We sell structured cabling to installers of offices and data rooms, and our range lacks a screened panel for 10-gigabit links. We need a 1U, 24-port Cat6a patch panel with RJ45 sockets at the front and fixed cables ending at the rear.

1. Volume and price: 20,000 a year, sold in the middle of the market.
2. Rack: 19 inch, 1U. The panel face is 482.6 x 43.65 mm, with M6 fixings at 465.1 x 31.75 mm centres. The body must pass a 450 mm opening, and nothing may stand above or below the 1U space.
3. Depth: 125 mm at most over everything except plugs and cables.
4. Mass: 1.7 kg at most, without cables.
5. Signal: Category 6A to 500 MHz by TIA-568. We also want the stricter ISO/IEC 11801 component limits for export.
6. Sockets: IEC 60603-7, screened. A latched plug must hold a 50 N pull.
7. Power over Ethernet: 0.5 A per contact at 57 V. Plastics that hold live contacts must be V-0.
8. Cables: screened, 6 to 8.5 mm across, with 22 to 26 AWG conductors (0.40 to 0.644 mm). Installers use an ordinary LSA-type punch-down tool; allow 150 N a blow.
9. A 50 N pull on a fixed cable must not reach its wire joints.
10. Earth: 0.1 ohm at most from any cable screen to one terminal for an M4 ring lug.
11. Wiring is covered in service, and can be reached without tools once the panel is out of the rack.
12. Empty sockets keep dust out without loose caps. Every port has room for a label.

We have a general sheet-metal and assembly works with presses, brakes, welding, a paint line and plastics moulding. Outside suppliers provide machining, castings, extrusions, springs, plating, electronics, cable and fasteners.

# The design

**What the brief fixes**

Three forces matter: 150 N down on a wire slot, 50 N out on a plug and 50 N back on a cable. The tight dimensions are 43.65 mm of height and the width for 24 ports. The hardest need is 500 MHz.

**1. Twenty-four ports in one row**

Two rows of twelve would put the upper board over the lower row's wire slots, so I use one row. A screened jack is 16.4 mm wide, so a 16.8 pitch leaves 0.4 between neighbours. The row is 414 mm long and fits behind a 418 mm flange.

I split it into three groups of eight, each on its own 139 mm board. One 24-port board would put 24 ports at risk for one bad joint. Twenty-four single modules would need 24 boards and 24 separate earth connections.

**2. Wire blocks that run front to back**

Eight slots at 3.8 mm pitch need 30.4 mm, nearly twice the port pitch. Two rows of four would take 15.2 mm before any end walls and leave no way between ports. So each block stands lengthwise behind its jack, 35 long and 6.5 wide, with 10.3 mm free beside it for wires and tool.

**3. A path for the punch-down blow**

The boards lie 11.5 mm above the panel's bottom edge, on six 10 mm standoffs each and on a raised shelf at the rear. The standoffs stand between the blocks. No wire slot is more than 18 mm from a screwed support.

Each wire's insulation is cut, and its copper held, by a 0.4 mm phosphor bronze blade at 45 degrees. Its 0.33 mm slot is narrower than the thinnest conductor, and an eye below the slot frees the two prongs to spread. Ribs 0.7 mm apart grip the insulation on both sides.

**4. A socket that latches, and stays shut when empty**

The plug's body stops on a comb 10.9 mm behind the face, and its nose passes through a window above. The latch catches 4.75 mm behind the face, which leaves 6.15 mm for the 5.89 mm between a standard plug's latch shoulders and the front of its body: 0.26 mm of play.

Eight bronze contacts are preloaded against the comb's roofs. I estimate 1.0 to 2.1 N each over the plug's tolerance, at up to 630 MPa against a yield of 700. Both need testing.

A sprung shutter swings inward and lies level with the socket's floor. Its 7.6 mm leaf ends 0.4 mm short of the contact tips when open. A leaf long enough to close the latch's notch too would land on them, so that notch stays open.

**5. Crosstalk cancelled close to the plug**

Contacts 2, 4 and 6 cross over 3, 5 and 7 just behind the comb, against the coupling that the plug brings in. The board is a four-layer FR4 part, drawn without its copper, with the pairs between two earth planes. Small copper plates on its inner layers trim the rest.

**6. Screens earthed at both ends of the port**

- A 0.3 mm nickel-plated brass shield wraps each jack. Tongues touch the plug, fingers press on the bare upper edge of the front plate's window, and four feet are soldered to the board.
- At the rear, twelve spring-steel clamps each press two cable screens onto a tinned brass strip on the bare shelf. The strip's full length is about 6.2e-5 ohm mm x 423 / (13 x 0.3) = 7 milliohm.
- An M4 stud on the shelf's sloping edge takes the ring lug.

One clamp has to suit 6 to 8.5 mm cables, so it rises on its screw. The installer must turn the screw snug and never home.

**7. Cable pull taken by the sheet**

Behind the clamps, 24 T-shaped fingers take cable ties. They slope down 28 degrees. At 50 N the cross force is 23.5 N, 4 mm from the root of a 3.5 x 1.2 neck: 94 / 0.84 = 112 MPa, plus 10 MPa of direct pull. This takes the pull at the sheet; the axis of a thick cable lies almost 5 mm above it, which can bend the neck harder. A pull along the finger then gives 50 x 4.85 / 0.84 = 289 MPa, plus 12 MPa of direct pull.

**8. A cover with its screws inside 1U**

Hand screws on a flat top would stand above 1U. In the ends they would have only 6.5 mm a side before the rack opening. So the cover's rear half slopes at 22.5 degrees and the two thumbscrews stand there, topping out at 41.7 mm. The cover's front lip hooks under the front plate's flange with 0.5 mm of play, so two screws are enough. They aren't captive and can be lost; that stays open until necked screws, held by the cover, replace them.

**9. Three sheet thicknesses to hold the mass**

The front plate carries everything on four rack screws and is 1.5 mm galvanised steel. The tray is 1.2 and the cover 1.0. Making all three 1.5 would add about 0.3 kg (48,000 mm² x 0.5 plus 49,000 mm² x 0.3, at 7.85 g/cm³) and break the limit.

**Making it at 20,000 panels a year**

- **Front plate and tray:** blanked and pierced in dies, folded on the brake, welded together, then powder coated. Earth contact faces are masked. Holes stay clear of bends, and folds that end within an edge get reliefs.
- **Cover:** blanked flat, then formed in one die. Its corners stay open, and the screw holes are pierced after forming so that they meet the tabs.
- **Bezels, shutters, housings, contact inserts and blocks:** injection moulded, with draft on the deep faces. The housing needs side pins for the shutter's seats.
- **Contacts, blades and shields:** 3.84 million contacts and as many blades a year justify press tools running from strip. Contact bends have an inside radius of twice the thickness.
- **Earth strip and clamps:** blanked and plated; the clamps are formed on a multi-slide.
- **Thumbscrews:** cold headed, with rolled threads. The earth nut is turned.
- **Shutter springs:** wound from stainless wire.
- **Labels:** die-cut film.
- **Bought:** standoffs, M3 screws, earth stud and lock washer. The boards come from a board maker.

**Order of assembly**

1. Weld the tray to the front plate, mask and coat; clinch in the standoffs and the stud.
2. Press the contacts into their inserts and these into the housings. Slide on the shields from behind, then snap in the shutters with their springs.
3. Press the blades into the blocks.
4. Set jacks and blocks on the boards, stake the housings' pegs, solder and test.
5. Snap the three bezels onto the plate and stick on the labels.
6. Lower each board, slide it forward until the jack noses stand in the bezel, and screw it down.
7. Fit the earth strip, clamps, washer and earth nut.
8. Hook in the cover and tighten the thumbscrews.

**Check against the brief**

1. Volume: processes chosen for it. Price: not costed; pieces, tools and labour must be priced before release.
2. Rack: met. Face and fixings are as given, the body is 437 mm wide, and everything lies within 43.65 mm.
3. Depth: met, 113 mm from bezel face to earth nut.
4. Mass: met, 1.46 kg.
5. Signal: to be tested. I expect the TIA-568 limits to be reached with no margin, so the first lot must be trimmed on a network analyser. ISO/IEC 11801: missed, by up to 3 dB of near-end crosstalk at 500 MHz on my estimate. The contacts' crossing and the board's copper plates must be laid out afresh as one circuit and measured against these limits, which may cost new contact tools.
6. Sockets: screened by the brass shields; their fit and contacts are to be tested to IEC 60603-7. Plug pull: to be tested. The latch bears on two shoulders, each 1.05 mm wide.
7. Power: to be tested for heating, and for insulation at 57 V. A contact carries 0.5 / (0.48 x 0.45) = 2.3 A/mm². V-0 plastics: met; housings, inserts and blocks are V-0 PBT-GF30, and the boards FR4.
8. Cables: 8.5 mm fits the cover's 10 mm notches. The 150 N blow and the blades' hold from 22 to 26 AWG are to be tested.
9. Cable pull: not shown; about 120 MPa in the finger if the pull acts at the sheet, but about 300 if it acts along the finger at a thick cable's axis, more than DX51D guarantees. The necks must be widened or the tray's steel changed to a grade with enough guaranteed yield, then tested.
10. Earth: to be tested. The strip takes 7 milliohm of the 100; the joints decide the rest.
11. Cover: met, two thumbscrews.
12. Dust: missed. The shutters close by themselves, but the latch notch stays open and nothing is sealed. A sprung slide in front of each socket, pushed down to open, must replace the inward shutter: it covers the notch too, can't reach the contacts and leaves a plug's latch free. Its guides, its spring and its room on the bezel have to be worked out, and whether the open slide clears a plug's boot has to be tried. Labels: met, by the 7 mm strip above each group; the slides will need the place of the lower one.

One more weak spot: an open shutter's heel stands 1.4 mm out of the face, so a plug with an oversized boot may rub on it.

To the buyer: the model that follows still has the inward shutters, the narrow finger necks, thumbscrews that aren't captive and the present crossing of the contacts; the boards' copper isn't in it yet. The panel shouldn't be released until the slides are in and the fingers are mended. The new layout holds up only the export version.

design.py (build123d, millimetres) builds the pieces and their assembly, and ends with product, the parts list, where each made piece names the folder of its shop programs. Its other words: bodies: what moves as one, the first standing still; joins: how the copies of a body hold; joints: a tree, each at 0 in the pose drawn; stops: copies that meet at the end of a range; springs: their two ends; order: each copy with the way it comes from, and how far; show: about six seconds of the product at work; comes_out: pulls right out; beside: lies by the product; yearly: how many are made in a year; spec: the ratings, loads, sizes and flows of such a product; tools: tool points with their payload.

FILE: design.py
from math import cos, radians, sin, tan

from build123d import *


# Front plate: rack 19 inch, 1U (IEC 60297). Its back face is y = 0; the cables come from -y.
PANEL_W, PANEL_H, PLATE_T, PLATE_R, EAR_R = 482.6, 43.65, 1.5, 1.2, 3
RACK_X, RACK_Z, RACK_SLOT = 465.1, 31.75, (11.5, 6.8)
FLANGE_W, FLANGE_D = 418, 9
LAP_D = 13  # the lower flange takes the spot welds
WINDOW_W, WINDOW_Z = 135, (12.5, 30.8)  # eight jacks stand free in it; its upper edge is bare, for their shields' fingers

# Three groups of eight ports, with one screen clamp for two cables
PITCH, GROUP_PITCH, PER_GROUP = 16.8, 140, 8
GROUPS = [-GROUP_PITCH, 0, GROUP_PITCH]
IN_GROUP = [(i - (PER_GROUP - 1) / 2) * PITCH for i in range(PER_GROUP)]
PORTS = [g + x for g in GROUPS for x in IN_GROUP]
CLAMPS = [x + PITCH / 2 for x in PORTS[::2]]

# Cover
COVER_W, COVER_T, COVER_R, SEAM, RELIEF = 437, 1, 1, 0.2, 3
COVER_FRONT, FOLD_END, COVER_KNEE, COVER_REAR, SLOPE = -1.5, -40.5, -42, -84, 22.5
LIP_W, LIP_D, LIP_STEP, LIP_RAMP = 421, 8.5, 2, 45
HEEL_Y, HEEL_Z, SKIRT_Z = -69, 6.5, 13.5
NOTCH_W, NOTCH_TOP, CABLE_X = 10, 22, 8
THUMB_X, THUMB_DOWN, THUMB_HOLE = 210.5, 35, 5  # THUMB_DOWN: along the slope from the knee

# Tray
TRAY_W, TRAY_T, TRAY_R = 434, 1.2, 1.2
FLOOR_Z, FLOOR_END = PLATE_T, -55  # the floor lies on the plate's lower flange
STANDOFF_D, STANDOFF_L = 4.2, 10
SHELF_W, SHELF_Z, SHELF_END = 423, FLOOR_Z + STANDOFF_L, -89
POST_Y, POST_Z, WAIST_Y, WAIST_Z, PEAK_Y, FOOT_Y = -13.5, 42, (-16.5, -51), 21.5, -55, -56.5
TAB_W, TAB_L = 11.5, 15
EAR_Y, EAR_PLAY = -78, 0.15  # the shelf's ears lie in notches of the side walls and are tack welded there
LEDGE_ANGLE, LEDGE_L, LEDGE_TIP = 28, 8.5, 16.5
FINGER_X, FINGER_NECK, FINGER_HEAD = 7, 3.5, (8.5, 4)
LUG_W, STUD_DOWN, STUD_L = 13, 10, 15
COLLAR_H = {3: 1.2, 4: 1.3}  # drawn collars with 2.4 of M3 and 2.5 of M4 thread; the screws break before they strip

# Screen clamps, earth strip, earth nut, thumbscrews
CLAMP_Y, CLAMP_W, CLAMP_T, CLAMP_FLAT, CLAMP_RISE, CLAMP_R, ARCH_R = -76, 9, 0.6, 4.1, 54, 2.4, 3
STRIP_W, STRIP_T, M3_CLEAR = 13, 0.3, 3.4
NUT_D, NUT_L, NUT_CHAMFER, WASHER_D, WASHER_T = 9.5, 14, 0.5, 12, 1
HEAD_D, HEAD_H, HEAD_R, SHOULDER_D, SHOULDER_H, THREAD_L = 10.5, 6, 1, 7, 4.5, 6
DRIVE_W, DRIVE_DEEP = 1.2, 1.5

# Circuit board
BOARD_W, BOARD_T, BOARD_FRONT, BOARD_REAR = 139, 1.6, -0.3, -68.5
BOARD_Z = SHELF_Z + BOARD_T
EDGE_SCREWS = [(-2 * PITCH, -64.5), (2 * PITCH, -64.5)]
STANDOFFS = [(k * x, y) for k in (-1, 1) for x, y in ((PITCH, -30), (3 * PITCH, -23), (3 * PITCH, -42))]  # they take the punch-down tool's blow
MOUNT_HOLE, EDGE_HOLE, CONTACT_HOLE, BLADE_HOLE, FOOT_HOLE, PEG_HOLE = 3.4, 4, 0.8, 1.1, 1.1, 2.7

# Bezel and labels
BEZEL_W, BEZEL_H, BEZEL_T, BEZEL_WALL, BEZEL_Z = 139.6, 38, 2.8, 1.1, 22.5
LABEL_W, LABEL_H, LABEL_T, LABEL_Z = PER_GROUP * PITCH, 7, 0.2, 13
SNAPS = [(k * PITCH, 14) for k in (-1.5, 1.5)] + [(k * PITCH, -14) for k in (-3.5, -1.5, 1.5, 3.5)]  # split pegs
SNAP_HOLE, SNAP_W, SNAP_T, SNAP_BARB, SNAP_TIP, SNAP_PLAY = (3.6, 3), 2.8, 1, 0.3, 1.5, 0.15
SNAP_WINDOW = (3.2, 1)  # under the label, for the steel that forms the barbs

# Jack, with heights above the board. Its nose lies flush in the bezel, with play all round.
JACK_W, JACK_H, JACK_FRONT, JACK_REAR, JACK_WALL, DRAFT = 15.8, 16, 2.9, -14.5, 1.1, 0.5
FACE, NOSE_W, NOSE_Z, NOSE_PLAY = PLATE_T + BEZEL_T, 14.6, (1.1, 15.9), 0.5
# Socket: RJ45 (IEC 60603-7), latch up, with its sizes at the plug's stop. A latched plug's tab stands 4 to 5.3 out of the face.
SOCKET_W, SOCKET_H, SOCKET_Z, PLUG_STOP = 11.84, 6.8, 4.4, FACE - 10.9
LATCH_W, LATCH_H, KEY_W, KEY_H, CATCH, LEAD_IN = 6.35, 8.4, 3.9, 10.5, 6.15, 0.6  # CATCH: before the stop; the socket lies deep enough for the shutter to swing clear of the contacts
SILL_H = 2.8  # the comb stops the plug's body; its nose passes over the comb, 8.3 behind the catch
COMB_T, COMB_Z, COMB_SLOT, WELL_W, WELL_Z = 1, (4.3, 5.8), (0.58, 0.74), 8.8, 2.5  # the slots' roofs hold the contacts down
HUB_END, POCKET_END, RAMP = 0.4, -4.5, 0.5  # room for the open shutter
CATCH_Z, CORING, CORING_X, CORING_Z = SOCKET_Z + LATCH_H - 0.4, 2.4, 5.4, 13.5
PEG_X, PEG_Y, TAIL_L = 6, -6.5, 3.1
PEGS = [(-PEG_X, PEG_Y), (PEG_X, PEG_Y)]
STAKE_D, STAKE_L, STAKE_HEAD, STAKE_H = 2.5, 3.4, 4, 1.2  # the pegs and their hot-staked heads
INSERT_W, INSERT_H, INSERT_L, INSERT_Y, RAIL, SLOT_LEAD = 11.6, 1.3, 3.6, -12.9, 0.5, 0.3

# RJ45 contacts. They are preloaded; over the plug's tolerance they press with 1 to 2.1 N, at 17 to 23 degrees.
CONTACT_W, CONTACT_T, CONTACT_R, CONTACT_PITCH, CONTACT_SLOPE = 0.48, 0.45, 0.9, 1.02, 15
CONTACT_TIP, CONTACT_NOSE, CONTACT_KNEE, CONTACT_RISE = -4.75, -5.3, -9.1, 60
CONTACT_ROWS, JOGS, CROSSING = (-13.8, -12), (-CONTACT_PITCH, CONTACT_PITCH), (-9.9, -11.5)  # 2, 4 and 6 cross over 3, 5 and 7 against crosstalk
ROOT_W, ROOT_END, BARB_W, BARB_Z, BITE, STOP_W, STOP_H = 0.62, -8.6, 1, 0.7, 0.05, 1.3, 0.4
PINS = [(i - 3.5) * CONTACT_PITCH for i in range(8)]
TAILS = [(x + JOGS[i % 2], CONTACT_ROWS[i % 2]) for i, x in enumerate(PINS)]

# Jack shield
SHIELD_T, SHIELD_R, SHIELD_GAP, CLAW_X, CLAW_W, CLAW_L = 0.3, 0.3, 0.4, 5, 2.5, 1.3
TONGUE_Z, TONGUE_H, TONGUE_X, TONGUE_Y = 7, 3.5, 5.55, (-10, -3.2, -1.4)  # root, crest and tip
SPRING_X, SPRING_W, SPRING_Y = 4, 3, (-8.5, 0.7, 2.4)  # fingers on the front plate
FOOT_W, FEET = 0.8, [(k * (JACK_W + SHIELD_T) / 2, y - k) for k in (-1, 1) for y in (-3, -12)]

# Dust shutter: it swings inward about pins that snap into the jack's nose. Its heel stops it when shut.
SHUTTER_W, SHUTTER_H, SHUTTER_T, SHUTTER_HEEL = 11.5, 7.6, 0.9, 2.3
PIVOT_D, PIVOT_L, SEAT_D, THROAT, PIVOT_Y, PIVOT_Z = 1, 14.4, 1.2, 0.9, FACE - SHUTTER_T, SOCKET_Z - SHUTTER_T - 0.05
WIRE_D, COIL_R, COIL_X, COIL_TURNS, COIL_PITCH, COIL_ROOM = 0.2, 0.73, -5.55, 8, 0.22, 2.4
LEG_L, LEG_AT = (2.5, 1.5), (-85, 44)  # the legs on the jack and on the shutter, and where they leave the coil
COIL_ANGLE = 360 * COIL_TURNS + LEG_AT[1] - LEG_AT[0]
COIL_L = COIL_PITCH * COIL_ANGLE / 360

# Punch-down block: LSA type, for 22 to 26 AWG
BLOCK_L, BLOCK_W, BLOCK_H, BLOCK_Y = 35, 6.5, 12.5, -32.5
WIRE_PITCH, WIRE_SLOT, WIRE_Z = 3.8, 1.3, 5.5
RIDGE_W, RIDGE_Z = 3.6, 9  # it stops the wire 6 above the prongs' roots
RIB_X, RIB_R, RIB_GAP = 2.4, 0.5, 0.7  # ribs that pinch the insulation on both sides of a blade
BLADE_W, BLADE_TIP, BLADE_T, BLADE_Z, BLADE_TOP, BLADE_TAIL, SEAT_H = 4, 3.2, 0.4, 1, 11.8, 0.8, 1.3
BLADE_SLOT, EYE_W, EYE_Z = 0.33, 1.2, (2.9, 8.2)  # the eye lets each prong spring 0.16 at 10 N, enough for 22 AWG
BLADES = [((3.5 - i) * WIRE_PITCH, 45 if i // 2 % 2 else -45) for i in range(8)]  # pairs stand crosswise

COVER_AT, THUMBS_AT = (-86, -191.5, 0), [(-287, -291), (115, -295)]

UP, DOWN = (Align.CENTER, Align.CENTER, Align.MIN), (Align.CENTER, Align.CENTER, Align.MAX)
STANDING = (Align.CENTER, Align.MIN)
SLOPE_TOP = Plane((0, COVER_KNEE, PANEL_H), x_dir=(1, 0, 0), z_dir=(0, -sin(radians(SLOPE)), cos(radians(SLOPE))))
LEDGE_TOP = Plane((0, SHELF_END, SHELF_Z), x_dir=(1, 0, 0), z_dir=(0, -sin(radians(LEDGE_ANGLE)), cos(radians(LEDGE_ANGLE))))
STUD_AT = LEDGE_TOP.location * Pos((LUG_W - TRAY_W) / 2, -STUD_DOWN)


def across(y):
    """The upright plane at y, with x to the right and z up; it extrudes toward the rear."""
    return Plane.XZ.offset(-y)


def forward(y):
    """The same plane seen from the front; it extrudes toward the front."""
    return Plane((0, y, 0), x_dir=(-1, 0, 0), z_dir=(0, 1, 0))


def on_slope(y, below):
    """The point (y, z) that lies so far below the cover's sloping face."""
    return y, PANEL_H + (y - COVER_KNEE) * tan(radians(SLOPE)) - below / cos(radians(SLOPE))


def bent(points, t, r):
    """Section of a sheet of thickness t along its middle line, with inside bend radius r, or a list of them."""
    with BuildSketch() as section:
        with BuildLine():
            FilletPolyline(*points, radius=[k + t / 2 for k in r] if isinstance(r, list) else r + t / 2)
        trace(line_width=t)
    return section.sketch


def both_sides(half):
    """The points of a right half, followed by their mirror images."""
    return half + [(-x, z) for x, z in half[::-1]]


def collar(d):
    """A drawn collar that hangs under the tray's sheet, from its top face."""
    with BuildPart() as ring:
        Cylinder((d + TRAY_T) / 2, TRAY_T + COLLAR_H[d], align=DOWN)
    return ring.part


def make_front_plate():
    mid, edge = PLATE_T / 2, PLATE_T + PLATE_R
    with BuildPart() as plate:
        with BuildSketch(across(PLATE_T)):
            RectangleRounded(PANEL_W, PANEL_H, EAR_R, align=STANDING)
            with Locations((0, PANEL_H / 2)):
                with GridLocations(RACK_X, RACK_Z, 2, 2):
                    SlotOverall(*RACK_SLOT, mode=Mode.SUBTRACT)
                with GridLocations(FLANGE_W + PLATE_T, PANEL_H, 2, 2):  # bend reliefs
                    SlotOverall(2 * (edge + PLATE_T), PLATE_T, rotation=90, mode=Mode.SUBTRACT)
                with GridLocations(0, PANEL_H, 1, 2):
                    Rectangle(FLANGE_W + PLATE_T, 2 * edge, mode=Mode.SUBTRACT)
            with Locations(*[(g, WINDOW_Z[0]) for g in GROUPS]):
                RectangleRounded(WINDOW_W, WINDOW_Z[1] - WINDOW_Z[0], 0.8, align=STANDING, mode=Mode.SUBTRACT)
            with Locations(*[(g, BEZEL_Z) for g in GROUPS]), Locations(*SNAPS):
                RectangleRounded(*SNAP_HOLE, 0.4, mode=Mode.SUBTRACT)
        extrude(amount=PLATE_T)
        with BuildSketch(Plane.YZ):
            add(bent([(-LAP_D, mid), (mid, mid), (mid, 2 * edge)], PLATE_T, PLATE_R))
            add(bent([(-FLANGE_D, PANEL_H - mid), (mid, PANEL_H - mid), (mid, PANEL_H - 2 * edge)], PLATE_T, PLATE_R))
        extrude(amount=FLANGE_W / 2, both=True)
    return plate.part


def make_tray():
    mid, edge, side = TRAY_T / 2, TRAY_T + TRAY_R, TRAY_W / 2
    tab_top, rear = SLOPE_TOP.offset(-COVER_T), COVER_REAR + COVER_T + 0.5
    riser, wall_z = FLOOR_END - TRAY_R - mid, FLOOR_Z + edge
    knee = SHELF_END + mid * tan(radians(LEDGE_ANGLE / 2))
    ledge = LEDGE_TOP.from_local_coords((0, -LEDGE_L, -mid))
    with BuildPart() as tray:
        # side wall, with its fold from the floor
        with BuildSketch(Plane.YZ.offset(side)) as wall:
            Polygon((0, wall_z), (0, POST_Z), (POST_Y, POST_Z), (WAIST_Y[0], WAIST_Z), (WAIST_Y[1], WAIST_Z), on_slope(PEAK_Y, COVER_T + 0.2),
                    on_slope(rear, COVER_T + 0.2), (rear, HEEL_Z), (HEEL_Y, 0), (FOOT_Y, 0), (FOOT_Y, wall_z), align=None)
            fillet(wall.vertices().filter_by(lambda v: v.X < 0), 1)
            with Locations((rear, SHELF_Z - mid)):
                Rectangle(2 * (EAR_Y - rear + EAR_PLAY), TRAY_T + 2 * EAR_PLAY, mode=Mode.SUBTRACT)
        extrude(amount=-TRAY_T)
        with BuildSketch(across(0)):
            add(bent([(0, FLOOR_Z + mid), (side - mid, FLOOR_Z + mid), (side - mid, WAIST_Z / 2)], TRAY_T, TRAY_R))
        extrude(amount=-FLOOR_END)
        # sloping tab for the thumbscrew, between two bend reliefs
        with Locations(tab_top.location * Pos(side, -THUMB_DOWN)):
            Box(2 * edge, TAB_L, 2 * edge, mode=Mode.SUBTRACT)
            with GridLocations(0, TAB_L + TRAY_T, 1, 2):
                Box(2 * edge, TRAY_T, 2 * edge + TRAY_T, mode=Mode.SUBTRACT)
        with BuildSketch(Plane(tab_top.from_local_coords((0, -THUMB_DOWN)), x_dir=(1, 0, 0), z_dir=-tab_top.y_dir)):
            add(bent([(side - TAB_W, -mid), (side - mid, -mid), (side - mid, -2 * edge)], TRAY_T, TRAY_R))
        extrude(amount=TAB_L / 2, both=True)
        with Locations(tab_top.location * Pos(THUMB_X, -THUMB_DOWN)):
            add(collar(4))
            Cylinder(2, 6 * TRAY_T, mode=Mode.SUBTRACT)
        mirror(about=Plane.YZ)
        with Locations((0, 0, FLOOR_Z)):  # room for the bend of the plate's flange
            Box(FLANGE_W + 2, 2 * PLATE_T, TRAY_T, align=UP, mode=Mode.SUBTRACT)
        # riser and shelf, then the wider ears and ledge
        with BuildPart():
            with BuildSketch(Plane.YZ):
                add(bent([(FLOOR_END + edge, FLOOR_Z + mid), (riser, FLOOR_Z + mid), (riser, SHELF_Z - mid), (knee, SHELF_Z - mid), (ledge.Y, ledge.Z)], TRAY_T, TRAY_R))
            extrude(amount=side, both=True)
            with Locations((-side, EAR_Y), (side, EAR_Y)):
                Box(TRAY_W - SHELF_W, -EAR_Y, PANEL_H, align=(Align.CENTER, Align.MIN, Align.MIN), mode=Mode.SUBTRACT)
        # T fingers for the cable ties, and the lug of the earth stud
        with BuildSketch(LEDGE_TOP):
            with Locations(*[(x + k * FINGER_X, -LEDGE_TIP) for x in CLAMPS for k in (-1, 1)]):
                RectangleRounded(*FINGER_HEAD, 1.5, align=STANDING)
                Rectangle(FINGER_NECK, LEDGE_TIP - LEDGE_L + 1, align=STANDING)
            with Locations(((LUG_W - TRAY_W) / 2, -LEDGE_TIP)):
                RectangleRounded(LUG_W, LEDGE_TIP - 2, 2, align=STANDING)
        extrude(amount=-TRAY_T)
        with Locations(STUD_AT):
            Cylinder(2, 4 * TRAY_T, mode=Mode.SUBTRACT)
        with Locations(*[(x, CLAMP_Y, SHELF_Z) for x in CLAMPS], *[(g + x, y, SHELF_Z) for g in GROUPS for x, y in EDGE_SCREWS]):
            add(collar(3))
            Cylinder(1.5, 6 * TRAY_T, mode=Mode.SUBTRACT)
        with Locations(*[(g + x, y, FLOOR_Z) for g in GROUPS for x, y in STANDOFFS]):
            Cylinder(STANDOFF_D / 2, 4 * TRAY_T, mode=Mode.SUBTRACT)
    return tray.part


def lip_form(below):
    """The step in the cover's front edge that goes under the plate's flange: its upper side."""
    grow = below * tan(radians(LIP_RAMP / 2))
    with BuildPart() as form:
        with BuildSketch(Plane.XY.offset(PANEL_H - below - LIP_STEP)):
            with Locations((0, COVER_FRONT)):
                RectangleRounded(LIP_W + 2 * grow, 2 * (LIP_D + grow), 1 + grow)
        extrude(amount=LIP_STEP, taper=LIP_RAMP - 90)
    return form.part


def make_cover(stepped=True):
    mid, edge, side = COVER_T / 2, COVER_T + COVER_R, COVER_W / 2
    top, rear = PANEL_H - mid, COVER_REAR + COVER_T + SEAM
    knee = COVER_KNEE + mid * tan(radians(SLOPE / 2))
    slit = on_slope(COVER_KNEE - RELIEF - COVER_T, COVER_T + SEAM)
    with BuildPart() as cover:
        # flat top with its folds, and the end walls
        with BuildSketch(across(COVER_FRONT)):
            add(bent([(mid - side, WAIST_Z), (mid - side, top), (side - mid, top), (side - mid, WAIST_Z)], COVER_T, COVER_R))
        extrude(amount=COVER_FRONT - FOLD_END)
        with BuildSketch(Plane.YZ.offset(side), Plane.YZ.offset(COVER_T - side)):
            Polygon((COVER_FRONT, 0), (COVER_FRONT, PANEL_H - edge), (FOLD_END, PANEL_H - edge), (FOLD_END, slit[1]), slit,
                    on_slope(rear, COVER_T + SEAM), (rear, HEEL_Z), (HEEL_Y, 0), align=None)
            fillet(vertices().group_by(Axis.X)[0].sort_by(Axis.Y)[-1], COVER_R - SEAM)
        extrude(amount=-COVER_T)
        # slope and rear wall; the reliefs at the knee are square
        with BuildSketch(Plane.YZ):
            add(bent([(FOLD_END, top), (knee, top), on_slope(COVER_REAR + mid, mid), (COVER_REAR + mid, SKIRT_Z)], COVER_T, COVER_R))
        extrude(amount=side, both=True)
        with Locations((0, FOLD_END, PANEL_H - edge)), GridLocations(COVER_W, 0, 2, 1):
            Box(2 * edge + 1, RELIEF, edge, align=(Align.CENTER, Align.MAX, Align.MIN), mode=Mode.SUBTRACT)
        with BuildSketch(across(COVER_REAR)):
            with Locations(*[(x + k * CABLE_X, SKIRT_Z) for x in CLAMPS for k in (-1, 1)]):
                SlotOverall(2 * (NOTCH_TOP - SKIRT_Z), NOTCH_W, rotation=90)
        extrude(amount=-COVER_T, mode=Mode.SUBTRACT)
        with Locations(*[SLOPE_TOP.location * Pos(k * THUMB_X, -THUMB_DOWN) for k in (-1, 1)]):
            Cylinder(THUMB_HOLE / 2, 4 * COVER_T, mode=Mode.SUBTRACT)
        if stepped:
            add(lip_form(COVER_T))
            add(lip_form(0), mode=Mode.SUBTRACT)
            split(bisect_by=across(COVER_FRONT))
    return cover.part


def make_earth_strip():
    with BuildPart() as strip:
        with BuildSketch():
            RectangleRounded(SHELF_W, STRIP_W, 1)
            with Locations(*[(x, 0) for x in CLAMPS]):
                Circle(M3_CLEAR / 2, mode=Mode.SUBTRACT)
        extrude(amount=STRIP_T)
    return strip.part


def make_screen_clamp():
    """Drawn empty. It rises on its screw over two cables, 6 to 8.5 across, and its wings spring as the screw presses their screens onto the earth strip."""
    mid, rise = CLAMP_T / 2, tan(radians(CLAMP_RISE))
    wing = [(CLAMP_FLAT, mid), (CABLE_X, mid + (CABLE_X - CLAMP_FLAT) * rise), (2 * CABLE_X - CLAMP_FLAT - 0.2, mid + 0.2 * rise)]
    with BuildPart() as clamp:
        with BuildSketch(Plane.XZ):
            add(bent(both_sides(wing[::-1]), CLAMP_T, [ARCH_R, CLAMP_R, CLAMP_R, ARCH_R]))
        extrude(amount=CLAMP_W / 2, both=True)
        Hole(M3_CLEAR / 2)
    return clamp.part


def make_board():
    with BuildPart() as board:
        with BuildSketch():
            with Locations((0, BOARD_REAR)):
                Rectangle(BOARD_W, BOARD_FRONT - BOARD_REAR, align=STANDING)
            for d, places in (MOUNT_HOLE, STANDOFFS), (EDGE_HOLE, EDGE_SCREWS):
                with Locations(*places):
                    Circle(d / 2, mode=Mode.SUBTRACT)
            for d, places in ((CONTACT_HOLE, TAILS), (FOOT_HOLE, FEET), (PEG_HOLE, PEGS), (BLADE_HOLE, [(0, BLOCK_Y + y) for y, _ in BLADES])):
                with Locations(*[(port + x, y) for port in IN_GROUP for x, y in places]):
                    Circle(d / 2, mode=Mode.SUBTRACT)
        extrude(amount=BOARD_T)
    return board.part


def insert_section(grow=0):
    """The contact insert's section, with a V rail on each side."""
    x = INSERT_W / 2 + grow
    with BuildSketch() as section:
        Polygon((-x, 0), (x, 0), (x + RAIL, INSERT_H / 2), (x, INSERT_H), (-x, INSERT_H), (-x - RAIL, INSERT_H / 2), align=None)
    return section.sketch

def way(y, w, z0, z1):
    """A drafted room in the jack, from y to its face. Its sizes are those at the plug's stop."""
    grow = (y - PLUG_STOP) * tan(radians(DRAFT))
    with BuildPart() as room:
        with BuildSketch(forward(y)), Locations((0, (z0 + z1) / 2)):
            Rectangle(w + 2 * grow, z1 - z0 + 2 * grow)
        extrude(amount=FACE - y, taper=-DRAFT)
    return room.part

def make_jack_housing(staked=True):
    back, roof = PLUG_STOP - COMB_T, SOCKET_Z + SOCKET_H
    with BuildPart() as jack:
        for parting, length in (across(PEG_Y), PEG_Y - JACK_REAR), (forward(PEG_Y), JACK_FRONT - PEG_Y):
            with BuildSketch(parting):
                RectangleRounded(JACK_W, JACK_H, 0.4, align=STANDING)
            extrude(amount=length, taper=DRAFT)
        with BuildSketch(forward(JACK_FRONT)), Locations((0, NOSE_Z[0])):
            RectangleRounded(NOSE_W, NOSE_Z[1] - NOSE_Z[0], 0.4, align=STANDING)
        extrude(amount=FACE - JACK_FRONT, taper=DRAFT)
        # pegs, hot-staked under the board
        with Locations((0, 0, 1)), Locations(*PEGS):
            Cylinder(STAKE_D / 2, 1 + (BOARD_T if staked else STAKE_L), align=DOWN)
        if staked:
            with Locations((0, 0, -BOARD_T)), Locations(*PEGS):
                Cone(STAKE_HEAD / 4, STAKE_HEAD / 2, STAKE_H, align=DOWN)
        # socket, with the latch's way above it and the contacts' well below; socket and latch's way have a lead-in
        for room in ((PLUG_STOP, SOCKET_W, SOCKET_Z, roof), (PLUG_STOP, LATCH_W, SOCKET_Z, SOCKET_Z + LATCH_H), (PLUG_STOP, KEY_W, SOCKET_Z, SOCKET_Z + KEY_H),
                     (JACK_FRONT, KEY_W, SOCKET_Z, JACK_H), (PLUG_STOP, WELL_W, WELL_Z, roof)):
            add(way(*room), mode=Mode.SUBTRACT)
        for w, h in (SOCKET_W, SOCKET_H), (LATCH_W, LATCH_H):
            with BuildSketch(across(FACE)), Locations((0, SOCKET_Z)):
                Rectangle(w + 2 * LEAD_IN, h + LEAD_IN, align=STANDING)
            extrude(amount=2 * LEAD_IN, taper=30, mode=Mode.SUBTRACT)
        # steps for the shutter's heel, hub and leaf, a ramp up to the socket's floor, and the pins' seats
        for y, z in (PIVOT_Y, 0), (HUB_END, WELL_Z), (POCKET_END, PIVOT_Z):
            add(way(y, SOCKET_W, z, roof), mode=Mode.SUBTRACT)
        with BuildSketch(Plane.YZ), Locations((POCKET_END, SOCKET_Z)):
            Polygon((-2 * RAMP, 0), (0, -RAMP), (0, 0), align=None)
        extrude(amount=SOCKET_W / 2, both=True, mode=Mode.SUBTRACT)
        with BuildSketch(Plane.YZ), Locations((PIVOT_Y, PIVOT_Z)):
            Circle(SEAT_D / 2)
            Rectangle(2 * SHUTTER_T, THROAT, align=(Align.MIN, Align.CENTER))
        extrude(amount=JACK_W, both=True, mode=Mode.SUBTRACT)
        # from behind: open back, the insert's rails, flared comb, window for the plug's nose, the latch's catch, two corings, and slots for the shield's tongues
        with BuildSketch(forward(JACK_REAR)), Locations((0, INSERT_H)):
            Rectangle(JACK_W - 2 * JACK_WALL, JACK_H - JACK_WALL - INSERT_H + 0.2, align=STANDING)
        extrude(amount=back - JACK_REAR, taper=DRAFT, mode=Mode.SUBTRACT)
        with BuildSketch(forward(JACK_REAR)):
            add(insert_section())
            Rectangle(INSERT_W, 2 * INSERT_H, align=STANDING)
        extrude(amount=INSERT_Y + INSERT_L / 2 - JACK_REAR, mode=Mode.SUBTRACT)
        for x in PINS:
            for y, w, flare in (PLUG_STOP, COMB_SLOT[0], 0), (back, COMB_SLOT[1], COMB_T / 3):
                with BuildSketch(across(y)), Locations((x, COMB_Z[0])):
                    Rectangle(w, COMB_Z[1] - COMB_Z[0] + flare, align=STANDING)
            loft(mode=Mode.SUBTRACT)
        with BuildSketch(forward(back)), Locations((0, SOCKET_Z + SILL_H)):
            Rectangle(SOCKET_W, SOCKET_H - SILL_H, align=STANDING)
            Rectangle(LATCH_W, LATCH_H - SILL_H, align=STANDING)
        extrude(amount=COMB_T, mode=Mode.SUBTRACT)
        with BuildSketch(forward(back)), Locations((0, CATCH_Z)):
            Rectangle(LATCH_W + 0.3, SOCKET_Z + KEY_H - CATCH_Z + 0.1, align=STANDING)
        extrude(amount=COMB_T + CATCH, taper=DRAFT, mode=Mode.SUBTRACT)
        with BuildSketch(forward(back)), Locations((-CORING_X, CORING_Z), (CORING_X, CORING_Z)):
            Rectangle(CORING, CORING)
        extrude(amount=JACK_FRONT - back - 1.5, taper=DRAFT, mode=Mode.SUBTRACT)
        with BuildSketch(forward(JACK_REAR)), Locations((0, TONGUE_Z + TONGUE_H / 2)), GridLocations(JACK_W, 0, 2, 1):
            Rectangle(JACK_W - 2 * TONGUE_X + 2 * SHIELD_GAP, TONGUE_H + 2 * SHIELD_GAP)
        extrude(amount=TONGUE_Y[2] + SHIELD_GAP - JACK_REAR, taper=DRAFT, mode=Mode.SUBTRACT)
    return jack.part


def make_contact_insert():
    slot = BARB_W - 2 * BITE, CONTACT_T - 0.03
    with BuildPart() as insert:
        with BuildSketch(across(INSERT_Y)):
            add(insert_section(BITE))
        extrude(amount=INSERT_L / 2, both=True)
        with BuildSketch(), Locations(*TAILS):
            Rectangle(*slot)
        extrude(amount=INSERT_H, mode=Mode.SUBTRACT)
        with BuildSketch(Plane.XY.offset(INSERT_H - SLOT_LEAD)), Locations(*TAILS):
            Rectangle(*slot)
        extrude(amount=SLOT_LEAD, taper=-15, mode=Mode.SUBTRACT)
    return insert.part


def on_contact(y):
    """The point (y, z) in the middle of a contact's sloping arm."""
    return y, COMB_Z[1] - CONTACT_T / 2 / cos(radians(CONTACT_SLOPE)) + (PLUG_STOP - y) * tan(radians(CONTACT_SLOPE))


def make_contact(arm, jog):
    """Nose, arm and upright leg. The arm steps aside by jog; the leg's shoulder stops on the insert."""
    row, nose = arm[-1][0], on_contact(CONTACT_NOSE)
    plan = [(0, 0, CONTACT_W), (0, ROOT_END + 0.3, CONTACT_W), (0, ROOT_END, ROOT_W), (0, CROSSING[0], ROOT_W), (jog, CROSSING[1], ROOT_W), (jog, JACK_REAR, ROOT_W)]
    with BuildPart() as contact:
        with BuildSketch(Plane.YZ):
            add(bent([(CONTACT_TIP, nose[1] + CONTACT_NOSE - CONTACT_TIP), nose, *arm, (row, INSERT_H)], CONTACT_T, CONTACT_R))
        extrude(amount=2 * CONTACT_PITCH, both=True)
        with BuildSketch():
            Polygon(*[(x - w / 2, y) for x, y, w in plan], *[(x + w / 2, y) for x, y, w in plan[::-1]], align=None)
        extrude(amount=JACK_H, mode=Mode.INTERSECT)
        with BuildSketch(across(row + CONTACT_T / 2)), Locations((jog, 0)):
            Polygon(*both_sides([(CONTACT_W / 2, -TAIL_L), (CONTACT_W / 2, 0), (BARB_W / 2, BARB_Z), (ROOT_W / 2, BARB_Z), (ROOT_W / 2, INSERT_H),
                                 (STOP_W / 2, INSERT_H), (STOP_W / 2, INSERT_H + STOP_H)]), align=None)
        extrude(amount=CONTACT_T)
    return contact.part


def make_long_contact():
    return make_contact([on_contact(CONTACT_ROWS[0])], JOGS[0])


def make_short_contact():
    """It arches over its long neighbour."""
    knee, row = on_contact(CONTACT_KNEE), CONTACT_ROWS[1]
    return make_contact([knee, (row, knee[1] + (CONTACT_KNEE - row) * tan(radians(CONTACT_RISE)))], JOGS[1])


def make_jack_shield():
    mid = SHIELD_T / 2
    x, top, crest = JACK_W / 2 + mid, JACK_H + mid, WINDOW_Z[1] - BOARD_Z - mid
    front, rear, fold = JACK_FRONT - 0.2, JACK_REAR + 2 * SHIELD_T, JACK_REAR - mid - 0.1
    with BuildPart() as shield:
        with BuildSketch(across(front)):
            add(bent([(0, top), (x, top), (x, 0)], SHIELD_T, SHIELD_R))
        extrude(amount=front - rear)
        # tongue that rubs on the plug's screen with its crest
        with Locations((x, TONGUE_Y[0] - SHIELD_GAP, TONGUE_Z + TONGUE_H / 2)):
            Box(1, TONGUE_Y[2] - TONGUE_Y[0] + 4 * SHIELD_GAP, TONGUE_H + 2 * SHIELD_GAP, align=(Align.CENTER, Align.MIN, Align.CENTER), mode=Mode.SUBTRACT)
        with BuildSketch(Plane.XY.offset(TONGUE_Z)):
            add(bent([(x, rear), *zip((x, TONGUE_X, TONGUE_X + 1), TONGUE_Y)], SHIELD_T, [SHIELD_R, 2 * SHIELD_R]))
        extrude(amount=TONGUE_H)
        # finger that presses on the edge of the plate's window
        with Locations((SPRING_X, SPRING_Y[0] - SHIELD_GAP, top)):
            Box(SPRING_W + 2 * SHIELD_GAP, JACK_H, 1, align=(Align.CENTER, Align.MIN, Align.CENTER), mode=Mode.SUBTRACT)
        with BuildSketch(Plane.YZ.offset(SPRING_X)):
            add(bent([(rear, top), *zip(SPRING_Y, (top, crest + 0.03, crest - 1))], SHIELD_T, [SHIELD_R, 2 * SHIELD_R]))
        extrude(amount=SPRING_W / 2, both=True)
        # claw that stops on the housing's back
        with BuildSketch(Plane.YZ.offset(CLAW_X)):
            add(bent([(rear, top), (fold, top), (fold, top - CLAW_L)], SHIELD_T, SHIELD_R))
        extrude(amount=CLAW_W / 2, both=True)
        mirror(about=Plane.YZ)
        with Locations(*FEET):
            Box(SHIELD_T, FOOT_W, TAIL_L, align=DOWN)
    return shield.part


def make_punch_down_block():
    half, flare = WIRE_SLOT / 2, 0.1
    with BuildPart() as block:
        with BuildSketch():
            RectangleRounded(BLOCK_W, BLOCK_L, 0.6)
        extrude(amount=BLOCK_H, taper=DRAFT)
        with BuildSketch(Plane.YZ):
            with Locations(*[(y, 0) for y, _ in BLADES]):  # wire slots with a lead-in
                Polygon((-half, WIRE_Z), (half, WIRE_Z), (half + flare, BLOCK_H - 1), (half + 0.5, BLOCK_H), (-half - 0.5, BLOCK_H), (-half - flare, BLOCK_H - 1), align=None)
            with GridLocations(4 * WIRE_PITCH, 0, 2, 1):  # washing gaps between three feet
                Trapezoid(3.5 * WIRE_PITCH, 0.3, 60, align=STANDING)
        extrude(amount=BLOCK_W, both=True, mode=Mode.SUBTRACT)
        with Locations((0, 0, RIDGE_Z)):
            Box(RIDGE_W, len(BLADES) * WIRE_PITCH, RIDGE_Z - WIRE_Z, align=DOWN)
        with BuildPart(mode=Mode.PRIVATE) as rib:
            with BuildSketch(Plane.XZ):
                Polygon((0, WIRE_Z), (RIB_R + 0.03, WIRE_Z), (RIB_R - 0.03, BLOCK_H - 0.6), (RIB_R / 3, BLOCK_H - 0.2), (0, BLOCK_H - 0.2), align=None)
            revolve(axis=Axis.Z)
        with Locations(*[(0, y) for y, _ in BLADES]), GridLocations(2 * RIB_X, RIB_GAP + 2 * RIB_R, 2, 2):
            add(rib.part)
        # for each blade: a groove in which its prongs spread and twist, a seat for its barbs, a hole for its tail
        blades = [Location((0, y), angle) for y, angle in BLADES]
        with BuildSketch(Plane.XY.offset(BLADE_Z + SEAT_H)):
            with Locations(*blades):
                RectangleRounded(BLADE_W + 0.25, BLADE_T + 0.28, 0.2)
        extrude(amount=BLOCK_H, taper=-DRAFT, mode=Mode.SUBTRACT)
        with BuildSketch(Plane.XY.offset(BLADE_Z)):
            with Locations(*blades):
                Rectangle(BLADE_W + 2 * BITE, BLADE_T)
        extrude(amount=SEAT_H, mode=Mode.SUBTRACT)
        with Locations(*blades):
            Cylinder(BLADE_HOLE / 2, BLADE_Z, align=UP, mode=Mode.SUBTRACT)
    return block.part


def make_blade():
    side, root = BLADE_W / 2, EYE_Z[0] + EYE_W / 2
    with BuildPart() as blade:
        with BuildSketch(Plane.XZ):
            Polygon(*both_sides([(side, BLADE_Z), (side, BLADE_Z + 0.3), (side + 2 * BITE, BLADE_Z + 0.9), (side, BLADE_Z + 0.9),  # barbs
                                 (side, root), (BLADE_TIP / 2, BLADE_TOP)]), align=None)
            with Locations((0, -TAIL_L)):
                RectangleRounded(BLADE_TAIL, TAIL_L + EYE_Z[0], 0.3, align=STANDING)
            with Locations((0, sum(EYE_Z) / 2)):
                SlotOverall(EYE_Z[1] - EYE_Z[0], EYE_W, rotation=90, mode=Mode.SUBTRACT)
                Rectangle(BLADE_SLOT, BLADE_TOP, align=STANDING, mode=Mode.SUBTRACT)
            Polygon((0, BLADE_TOP - 1.5), (1, BLADE_TOP), (-1, BLADE_TOP), align=None, mode=Mode.SUBTRACT)  # bevelled mouth that cuts the insulation
        extrude(amount=BLADE_T / 2, both=True)
    return blade.part


def make_bezel():
    """Its back lies on y = 0, and its middle at z = 0."""
    hollow, arm, catch = BEZEL_T - BEZEL_WALL, SNAP_HOLE[1] / 2 - SNAP_PLAY, -PLATE_T - SNAP_PLAY
    with BuildPart() as bezel:
        with BuildSketch(forward(0)):
            RectangleRounded(BEZEL_W, BEZEL_H, 1.5)
        extrude(amount=BEZEL_T, taper=2)
        chamfer(bezel.faces().sort_by(Axis.Y)[-1].edges(), 0.4)
        with BuildSketch(across(0)):  # hollow back
            RectangleRounded(BEZEL_W - 2 * BEZEL_WALL, BEZEL_H - 2 * BEZEL_WALL, 0.5)
        extrude(amount=-hollow, mode=Mode.SUBTRACT)
        with BuildSketch(forward(hollow)):
            with Locations(*[(x, BOARD_Z + sum(NOSE_Z) / 2 - BEZEL_Z) for x in IN_GROUP]):
                RectangleRounded(NOSE_W + 2 * NOSE_PLAY, NOSE_Z[1] - NOSE_Z[0] + 2 * NOSE_PLAY, 0.5)
            with Locations(*SNAPS), GridLocations(0, 2 * arm + SNAP_WINDOW[1], 1, 2):
                Rectangle(*SNAP_WINDOW)
        extrude(amount=BEZEL_WALL, mode=Mode.SUBTRACT)
        with BuildSketch(across(BEZEL_T)):
            with GridLocations(0, 2 * LABEL_Z, 1, 2):
                Rectangle(LABEL_W + 0.4, LABEL_H + 0.4)
        extrude(amount=LABEL_T, mode=Mode.SUBTRACT)
        # pegs that snap through the front plate
        with BuildPart(mode=Mode.PRIVATE) as snap:
            with BuildSketch(Plane.YZ):
                Polygon((hollow, arm - SNAP_T), (hollow, arm), (catch, arm + 0.04), (catch, arm + SNAP_PLAY + SNAP_BARB),
                        (catch - SNAP_TIP, arm - 0.1), (catch - SNAP_TIP, arm - SNAP_T + 0.1), align=None)
                mirror(about=Plane.XZ)
            extrude(amount=SNAP_W / 2, both=True)
            with BuildSketch(across(hollow)):
                Rectangle(SNAP_W, 2 * SNAP_HOLE[1])
            extrude(amount=hollow - catch + SNAP_TIP, taper=2 * DRAFT, mode=Mode.INTERSECT)
        with Locations(*[(x, 0, z) for x, z in SNAPS]):
            add(snap.part)
    return bezel.part


def make_label():
    with BuildPart() as label:
        with BuildSketch(Plane.XZ):
            RectangleRounded(LABEL_W, LABEL_H, 0.5)
        extrude(amount=LABEL_T)
    return label.part


def make_shutter():
    """Shut, with its pivot on the x axis. Its cut corners pass the shield's tongues; the latch's notch above it stays open."""
    side, notch = SHUTTER_W / 2, COIL_X + COIL_L + WIRE_D
    with BuildPart() as shutter:
        with BuildSketch(Plane.XZ):
            Polygon(*both_sides([(side, -SHUTTER_HEEL), (side, SHUTTER_H - 1.8), (side - 0.9, SHUTTER_H)]), align=None)
            with Locations((notch, 0)):
                Rectangle(side, COIL_ROOM, align=(Align.MAX, Align.CENTER), mode=Mode.SUBTRACT)
        extrude(amount=-SHUTTER_T)
        with BuildSketch(Plane.YZ.offset(notch)):
            Circle(SHUTTER_T - 0.05)
        extrude(amount=side - notch)
        Cylinder(PIVOT_D / 2, PIVOT_L, rotation=(0, 90, 0))
    return shutter.part


def leg_root(n):
    """Where the spring's first or second leg leaves the coil; the wire runs along z there."""
    return Rot(LEG_AT[n], 0, 0) * Pos(COIL_X + n * COIL_L, COIL_R)


def make_shutter_spring():
    """It lies on the shutter's pin, and opening winds it up: one leg bears on the jack's floor, the other on the shutter's back."""
    with BuildPart() as spring:
        with BuildSketch(Plane.YZ.offset(COIL_X - 0.6 * WIRE_D)):
            Circle(COIL_R + 0.55 * WIRE_D)
            Circle(COIL_R - 0.55 * WIRE_D, mode=Mode.SUBTRACT)
        extrude(amount=COIL_L + 1.2 * WIRE_D)
        for n, align in enumerate((DOWN, UP)):
            with Locations(leg_root(n)):
                Cylinder(WIRE_D / 2, LEG_L[n], align=align)
    return spring.part


def make_thumbscrew():
    """M4; the shoulder bears on z = 0."""
    with BuildPart() as screw:
        with Locations((0, 0, SHOULDER_H)):
            Cylinder(HEAD_D / 2, HEAD_H, align=UP)
        fillet(screw.edges().filter_by(GeomType.CIRCLE), HEAD_R)
        Cylinder(SHOULDER_D / 2, SHOULDER_H, align=UP)
        Cylinder(2, THREAD_L, align=DOWN)
        chamfer(screw.edges().group_by(Axis.Z)[0], 0.4)
        with Locations((0, 0, SHOULDER_H + HEAD_H)):
            Box(2 * HEAD_D, DRIVE_W, DRIVE_DEEP, align=DOWN, mode=Mode.SUBTRACT)
    return screw.part


def make_earth_nut():
    """Knurled, tapped M4 right through."""
    with BuildPart() as nut:
        Cylinder(NUT_D / 2, NUT_L, align=UP)
        chamfer(nut.edges().filter_by(GeomType.CIRCLE), NUT_CHAMFER)
        with Locations((0, 0, NUT_L)):
            CounterSinkHole(2, 2.5, counter_sink_angle=90)
    return nut.part


def make_pan_screw(length):
    """ISO 7045 M3."""
    with BuildPart() as screw:
        Cylinder(2.8, 2.4, align=UP)
        fillet(screw.edges().group_by(Axis.Z)[-1], 1.3)
        Cylinder(1.5, length, align=DOWN)
        with BuildSketch(Plane.XY.offset(2.4)):
            Rectangle(3, 0.7)
            Rectangle(0.7, 3)
        extrude(amount=-1.4, mode=Mode.SUBTRACT)
    return screw.part


def make_round(d, length, bore=0):
    """Standoff, stud and washer."""
    with BuildPart() as piece:
        Cylinder(d / 2, length, align=UP)
        if bore:
            Hole(bore / 2)
    return piece.part

if __name__ == "__main__":
    board, bezel, label, shutter, spring = make_board(), make_bezel(), make_label(), make_shutter(), make_shutter_spring()
    housing, insert, shield, long_contact, short_contact = make_jack_housing(), make_contact_insert(), make_jack_shield(), make_long_contact(), make_short_contact()
    block, blade, clamp, thumbscrew = make_punch_down_block(), make_blade(), make_screen_clamp(), make_thumbscrew()
    board_screw, clamp_screw, standoff = make_pan_screw(6), make_pan_screw(10), make_round(STANDOFF_D, STANDOFF_L, 3)
    assembly = Compound(children=[
        Location((0, 0, 0)) * make_front_plate(),  # Front plate-1
        Location((0, 0, 0)) * make_tray(),  # Tray-1
        Location(COVER_AT) * make_cover(),  # Cover-1
        *[Location((x, y, SHOULDER_H + HEAD_H), (180, 0, 0)) * thumbscrew for x, y in THUMBS_AT],  # Thumbscrew
        *[Location((g, PLATE_T, BEZEL_Z)) * bezel for g in GROUPS],  # Bezel
        *[Location((g, PLATE_T + BEZEL_T, BEZEL_Z + z)) * label for g in GROUPS for z in (-LABEL_Z, LABEL_Z)],  # Label
        *[Location((x, PIVOT_Y, BOARD_Z + PIVOT_Z)) * shutter for x in PORTS],  # Shutter
        *[Location((x, PIVOT_Y, BOARD_Z + PIVOT_Z)) * spring for x in PORTS],  # Shutter spring
        *[Location((g, 0, SHELF_Z)) * board for g in GROUPS],  # Board
        *[Location((x, 0, BOARD_Z)) * housing for x in PORTS],  # Jack housing
        *[Location((x, 0, BOARD_Z)) * insert for x in PORTS],  # Contact insert
        *[Location((x, 0, BOARD_Z)) * shield for x in PORTS],  # Jack shield
        *[Location((x + pin, 0, BOARD_Z)) * long_contact for x in PORTS for pin in PINS[::2]],  # Long contact
        *[Location((x + pin, 0, BOARD_Z)) * short_contact for x in PORTS for pin in PINS[1::2]],  # Short contact
        *[Location((x, BLOCK_Y, BOARD_Z)) * block for x in PORTS],  # Punch-down block
        *[Location((x, BLOCK_Y + y, BOARD_Z), angle) * blade for x in PORTS for y, angle in BLADES],  # Blade
        *[Location((g + x, y, FLOOR_Z)) * standoff for g in GROUPS for x, y in STANDOFFS],  # Standoff
        *[Location((g + x, y, BOARD_Z)) * board_screw for g in GROUPS for x, y in STANDOFFS + EDGE_SCREWS],  # Board screw
        Location((0, CLAMP_Y, SHELF_Z)) * make_earth_strip(),  # Earth strip-1
        *[Location((x, CLAMP_Y, SHELF_Z + STRIP_T)) * clamp for x in CLAMPS],  # Screen clamp
        *[Location((x, CLAMP_Y, SHELF_Z + STRIP_T + CLAMP_T)) * clamp_screw for x in CLAMPS],  # Clamp screw
        STUD_AT * Pos(0, 0, -TRAY_T) * make_round(4, STUD_L),  # Earth stud-1
        STUD_AT * make_round(WASHER_D, WASHER_T, 4.3),  # Earth washer-1
        STUD_AT * Pos(0, 0, WASHER_T) * make_earth_nut(),  # Earth nut-1
    ])


def copies(name, count, lot=0):
    """The names of one lot of so many copies."""
    return [f"{name}-{lot * count + n + 1}" for n in range(count)]


def contacts(port):
    return copies("Long contact", 4, port) + copies("Short contact", 4, port)


def put(names, way, travel):
    return {"put": names, "from": way, "travel": travel}


def made(folder, material, finish, **more):
    return {"folder": folder, "material": material, "finish": finish, **more}


def port_joins(i):
    # Barbs and rails hold the pressed pieces until the tails are soldered
    n, board = i + 1, f"Board-{i // PER_GROUP + 1}"
    return [*[[c, f"Contact insert-{n}", "press"] for c in contacts(i)], *[[b, f"Punch-down block-{n}", "press"] for b in copies("Blade", 8, i)],
            [f"Contact insert-{n}", f"Jack housing-{n}", "press"], [f"Jack housing-{n}", board, "stake"],
            *[[tail, board, "solder"] for tail in contacts(i) + copies("Blade", 8, i) + [f"Jack shield-{n}"]]]


def port_groups(i):
    n = i + 1
    return [{"group": f"shutter {n}", "steps": [{"put": [f"Shutter-{n}"]}, put([f"Shutter spring-{n}"], LEFT, 5)]},
            {"group": f"jack {n}", "steps": [{"put": [f"Contact insert-{n}"]}, put(contacts(i)[:4], ABOVE, 8), put(contacts(i)[4:], ABOVE, 13),
                                             put([f"Jack housing-{n}"], BEFORE, 12), put([f"Jack shield-{n}"], BEHIND, 19), put([f"@shutter {n}"], BEFORE, 5)]},
            {"group": f"block {n}", "steps": [{"put": [f"Punch-down block-{n}"]}, put(copies("Blade", 8, i), ABOVE, 18)]}]


def board_group(g):
    ports = range(g * PER_GROUP + 1, (g + 1) * PER_GROUP + 1)
    return {"group": f"board {g + 1}", "steps": [{"put": [f"Board-{g + 1}"]}, put([f"@jack {n}" for n in ports], ABOVE, 6), put([f"@block {n}" for n in ports], ABOVE, 6)]}


def leg_tip(x, n):
    """Where the first or second leg of the shutter spring at x ends."""
    return list((Pos(x, PIVOT_Y, BOARD_Z + PIVOT_Z) * leg_root(n) * Pos(0, 0, (2 * n - 1) * LEG_L[n])).position)


N = len(PORTS)
RIGHT, LEFT, BEFORE, BEHIND, ABOVE, BELOW = [1, 0, 0], [-1, 0, 0], [0, 1, 0], [0, -1, 0], [0, 0, 1], [0, 0, -1]
STUD_AXIS, SHUTTERS = list(LEDGE_TOP.z_dir), [f"shutter {i + 1}" for i in range(N)]
product = {
    "name": "Shielded 24-port Cat6a patch panel, 1U",
    "yearly": 20000,
    "pieces": {
        "Front plate": made("front_plate", "galvanised steel DX51D", "#1c1c1e paint"),
        "Tray": made("tray", "galvanised steel DX51D", "#1c1c1e paint"),
        "Cover": made("cover", "galvanised steel DX51D", "#1c1c1e paint"),
        "Thumbscrew": made("thumbscrew", "cold-heading steel C10C", "nickel"),
        "Bezel": made("bezel", "PC-ABS V0", "black plastic"),
        "Label": made("label", "PET", "white plastic"),
        "Shutter": made("shutter", "PA6 V0", "#2a2a2c plastic"),
        "Shutter spring": made("shutter_spring", "stainless spring steel 301", "stainless steel", flexible=True),
        "Board": made("board", "FR4", "#e0302c plastic"),
        "Jack housing": made("jack_housing", "PBT-GF30 V0", "black plastic", set=True),
        "Contact insert": made("contact_insert", "PBT-GF30 V0", "black plastic"),
        "Jack shield": made("jack_shield", "brass C260", "nickel"),
        "Long contact": made("long_contact", "phosphor bronze", "gold"),  # contacts and blades are fine-grained spring-temper CuSn8, yield 700 MPa
        "Short contact": made("short_contact", "phosphor bronze", "gold"),
        "Punch-down block": made("punch_down_block", "PBT-GF30 V0", "#efecd8 plastic"),
        "Blade": made("blade", "phosphor bronze", "tin"),
        "Earth strip": made("earth_strip", "brass C260", "tin"),
        "Screen clamp": made("screen_clamp", "spring steel", "nickel"),
        "Earth nut": made("earth_nut", "brass C360", "nickel"),
        "Standoff": {"bought": f"STANDOFF M3x{STANDOFF_L}"},
        "Board screw": {"bought": "ISO7045 M3x6", "finish": "nickel"},
        "Clamp screw": {"bought": "ISO7045 M3x10", "finish": "nickel"},
        "Earth stud": {"bought": f"STUD M4x{STUD_L}"},
        "Earth washer": {"bought": "serrated conical lock washer M4, 4.3 x 12 x 1", "material": "spring steel", "finish": "zinc steel", "grams": 0.8},
    },
    "bodies": {"frame": ["Tray-1"], "earth nut": ["Earth nut-1"], **{name: [f"Shutter-{i + 1}"] for i, name in enumerate(SHUTTERS)}},
    "joins": [["Tray-1", "Front plate-1", "weld"],  # spot welds along the lower flange, and a fillet inside each side wall
              *[[c, "Tray-1", "press"] for c in copies("Standoff", 3 * len(STANDOFFS)) + ["Earth stud-1"]],  # clinched: the sheet flows into their grooves
              *[[c, "Front plate-1", "snap"] for c in copies("Bezel", 3)],
              *[[c, f"Bezel-{g + 1}", "glue"] for g in range(3) for c in copies("Label", 2, g)],  # self-adhesive
              *[join for i in range(N) for join in port_joins(i)]],
    "joints": [*[{"name": name, "type": "hinge", "on": "frame", "moves": name, "at": [x, PIVOT_Y, BOARD_Z + PIVOT_Z], "axis": RIGHT, "range": [0, 90]}
                 for name, x in zip(SHUTTERS, PORTS)],
               {"name": "earth nut", "type": "screw", "on": "frame", "moves": "earth nut", "at": list(STUD_AT.position), "axis": STUD_AXIS,
                "pitch": 0.7, "range": [0, 7200], "comes_out": True}],
    "stops": [{"joint": name, "at": at, "between": [f"Shutter-{i + 1}", f"Jack housing-{i + 1}"]} for i, name in enumerate(SHUTTERS) for at in (0, 90)],
    "springs": [{"copy": f"Shutter spring-{i + 1}", "from": ["frame", leg_tip(x, 0)], "to": [SHUTTERS[i], leg_tip(x, 1)]} for i, x in enumerate(PORTS)],
    "beside": ["Cover-1", *copies("Thumbscrew", 2)],
    "order": [{"put": ["Tray-1"]}, put(["Front plate-1"], BEFORE, 12), put(copies("Standoff", 3 * len(STANDOFFS)), BELOW, 14), put(["Earth stud-1"], list(-LEDGE_TOP.z_dir), 18),
              *[group for i in range(N) for group in port_groups(i)], *[board_group(g) for g in range(3)],
              put(copies("Bezel", 3), BEFORE, 8), put(copies("Label", 6), BEFORE, 3),
              *[{"put": [f"@board {g + 1}"], "path": [[0, -5, 0], [0, 0, 3], [8 * (1 - g), -9.5, 0], [0, 0, 40]]} for g in (0, 2, 1)],
              put(copies("Board screw", 3 * len(STANDOFFS + EDGE_SCREWS)), ABOVE, 40),
              {"put": ["Earth strip-1"], "path": [[0, 0, 3], [0, -17, 3], [0, 0, 30]]}, put(copies("Screen clamp", len(CLAMPS)), ABOVE, 10), put(copies("Clamp screw", len(CLAMPS)), ABOVE, 15),
              put(["Earth washer-1"], STUD_AXIS, 16), put(["Earth nut-1"], STUD_AXIS, 16), put(["Cover-1"], ABOVE, 20), put(copies("Thumbscrew", 2), ABOVE, 20)],
    "show": [{"move": {name: 90 for name in SHUTTERS}, "seconds": 1.5}, {"move": {name: 0 for name in SHUTTERS}, "seconds": 1},
             {"move": {"earth nut": 3600}, "seconds": 2}, {"move": {"earth nut": 0}, "seconds": 1.5}],
    "spec": {"mates": [["Front plate-1", "rack 19 1U"], ["Jack housing-1", "RJ45 jack"]],
             "swap": {"pull": BEFORE, "grip": "Front plate-1", "tools": True}, "grams": 1460, "volts": 57,
             "amps": {"Long contact-1": 0.5, "Short contact-1": 0.5, "Blade-1": 0.5},  # power over Ethernet, passed through
             "loads": [{"on": "Punch-down block-1", "newtons": 150, "way": BELOW}, {"on": "Jack housing-1", "newtons": 50, "way": BEFORE}]},
}
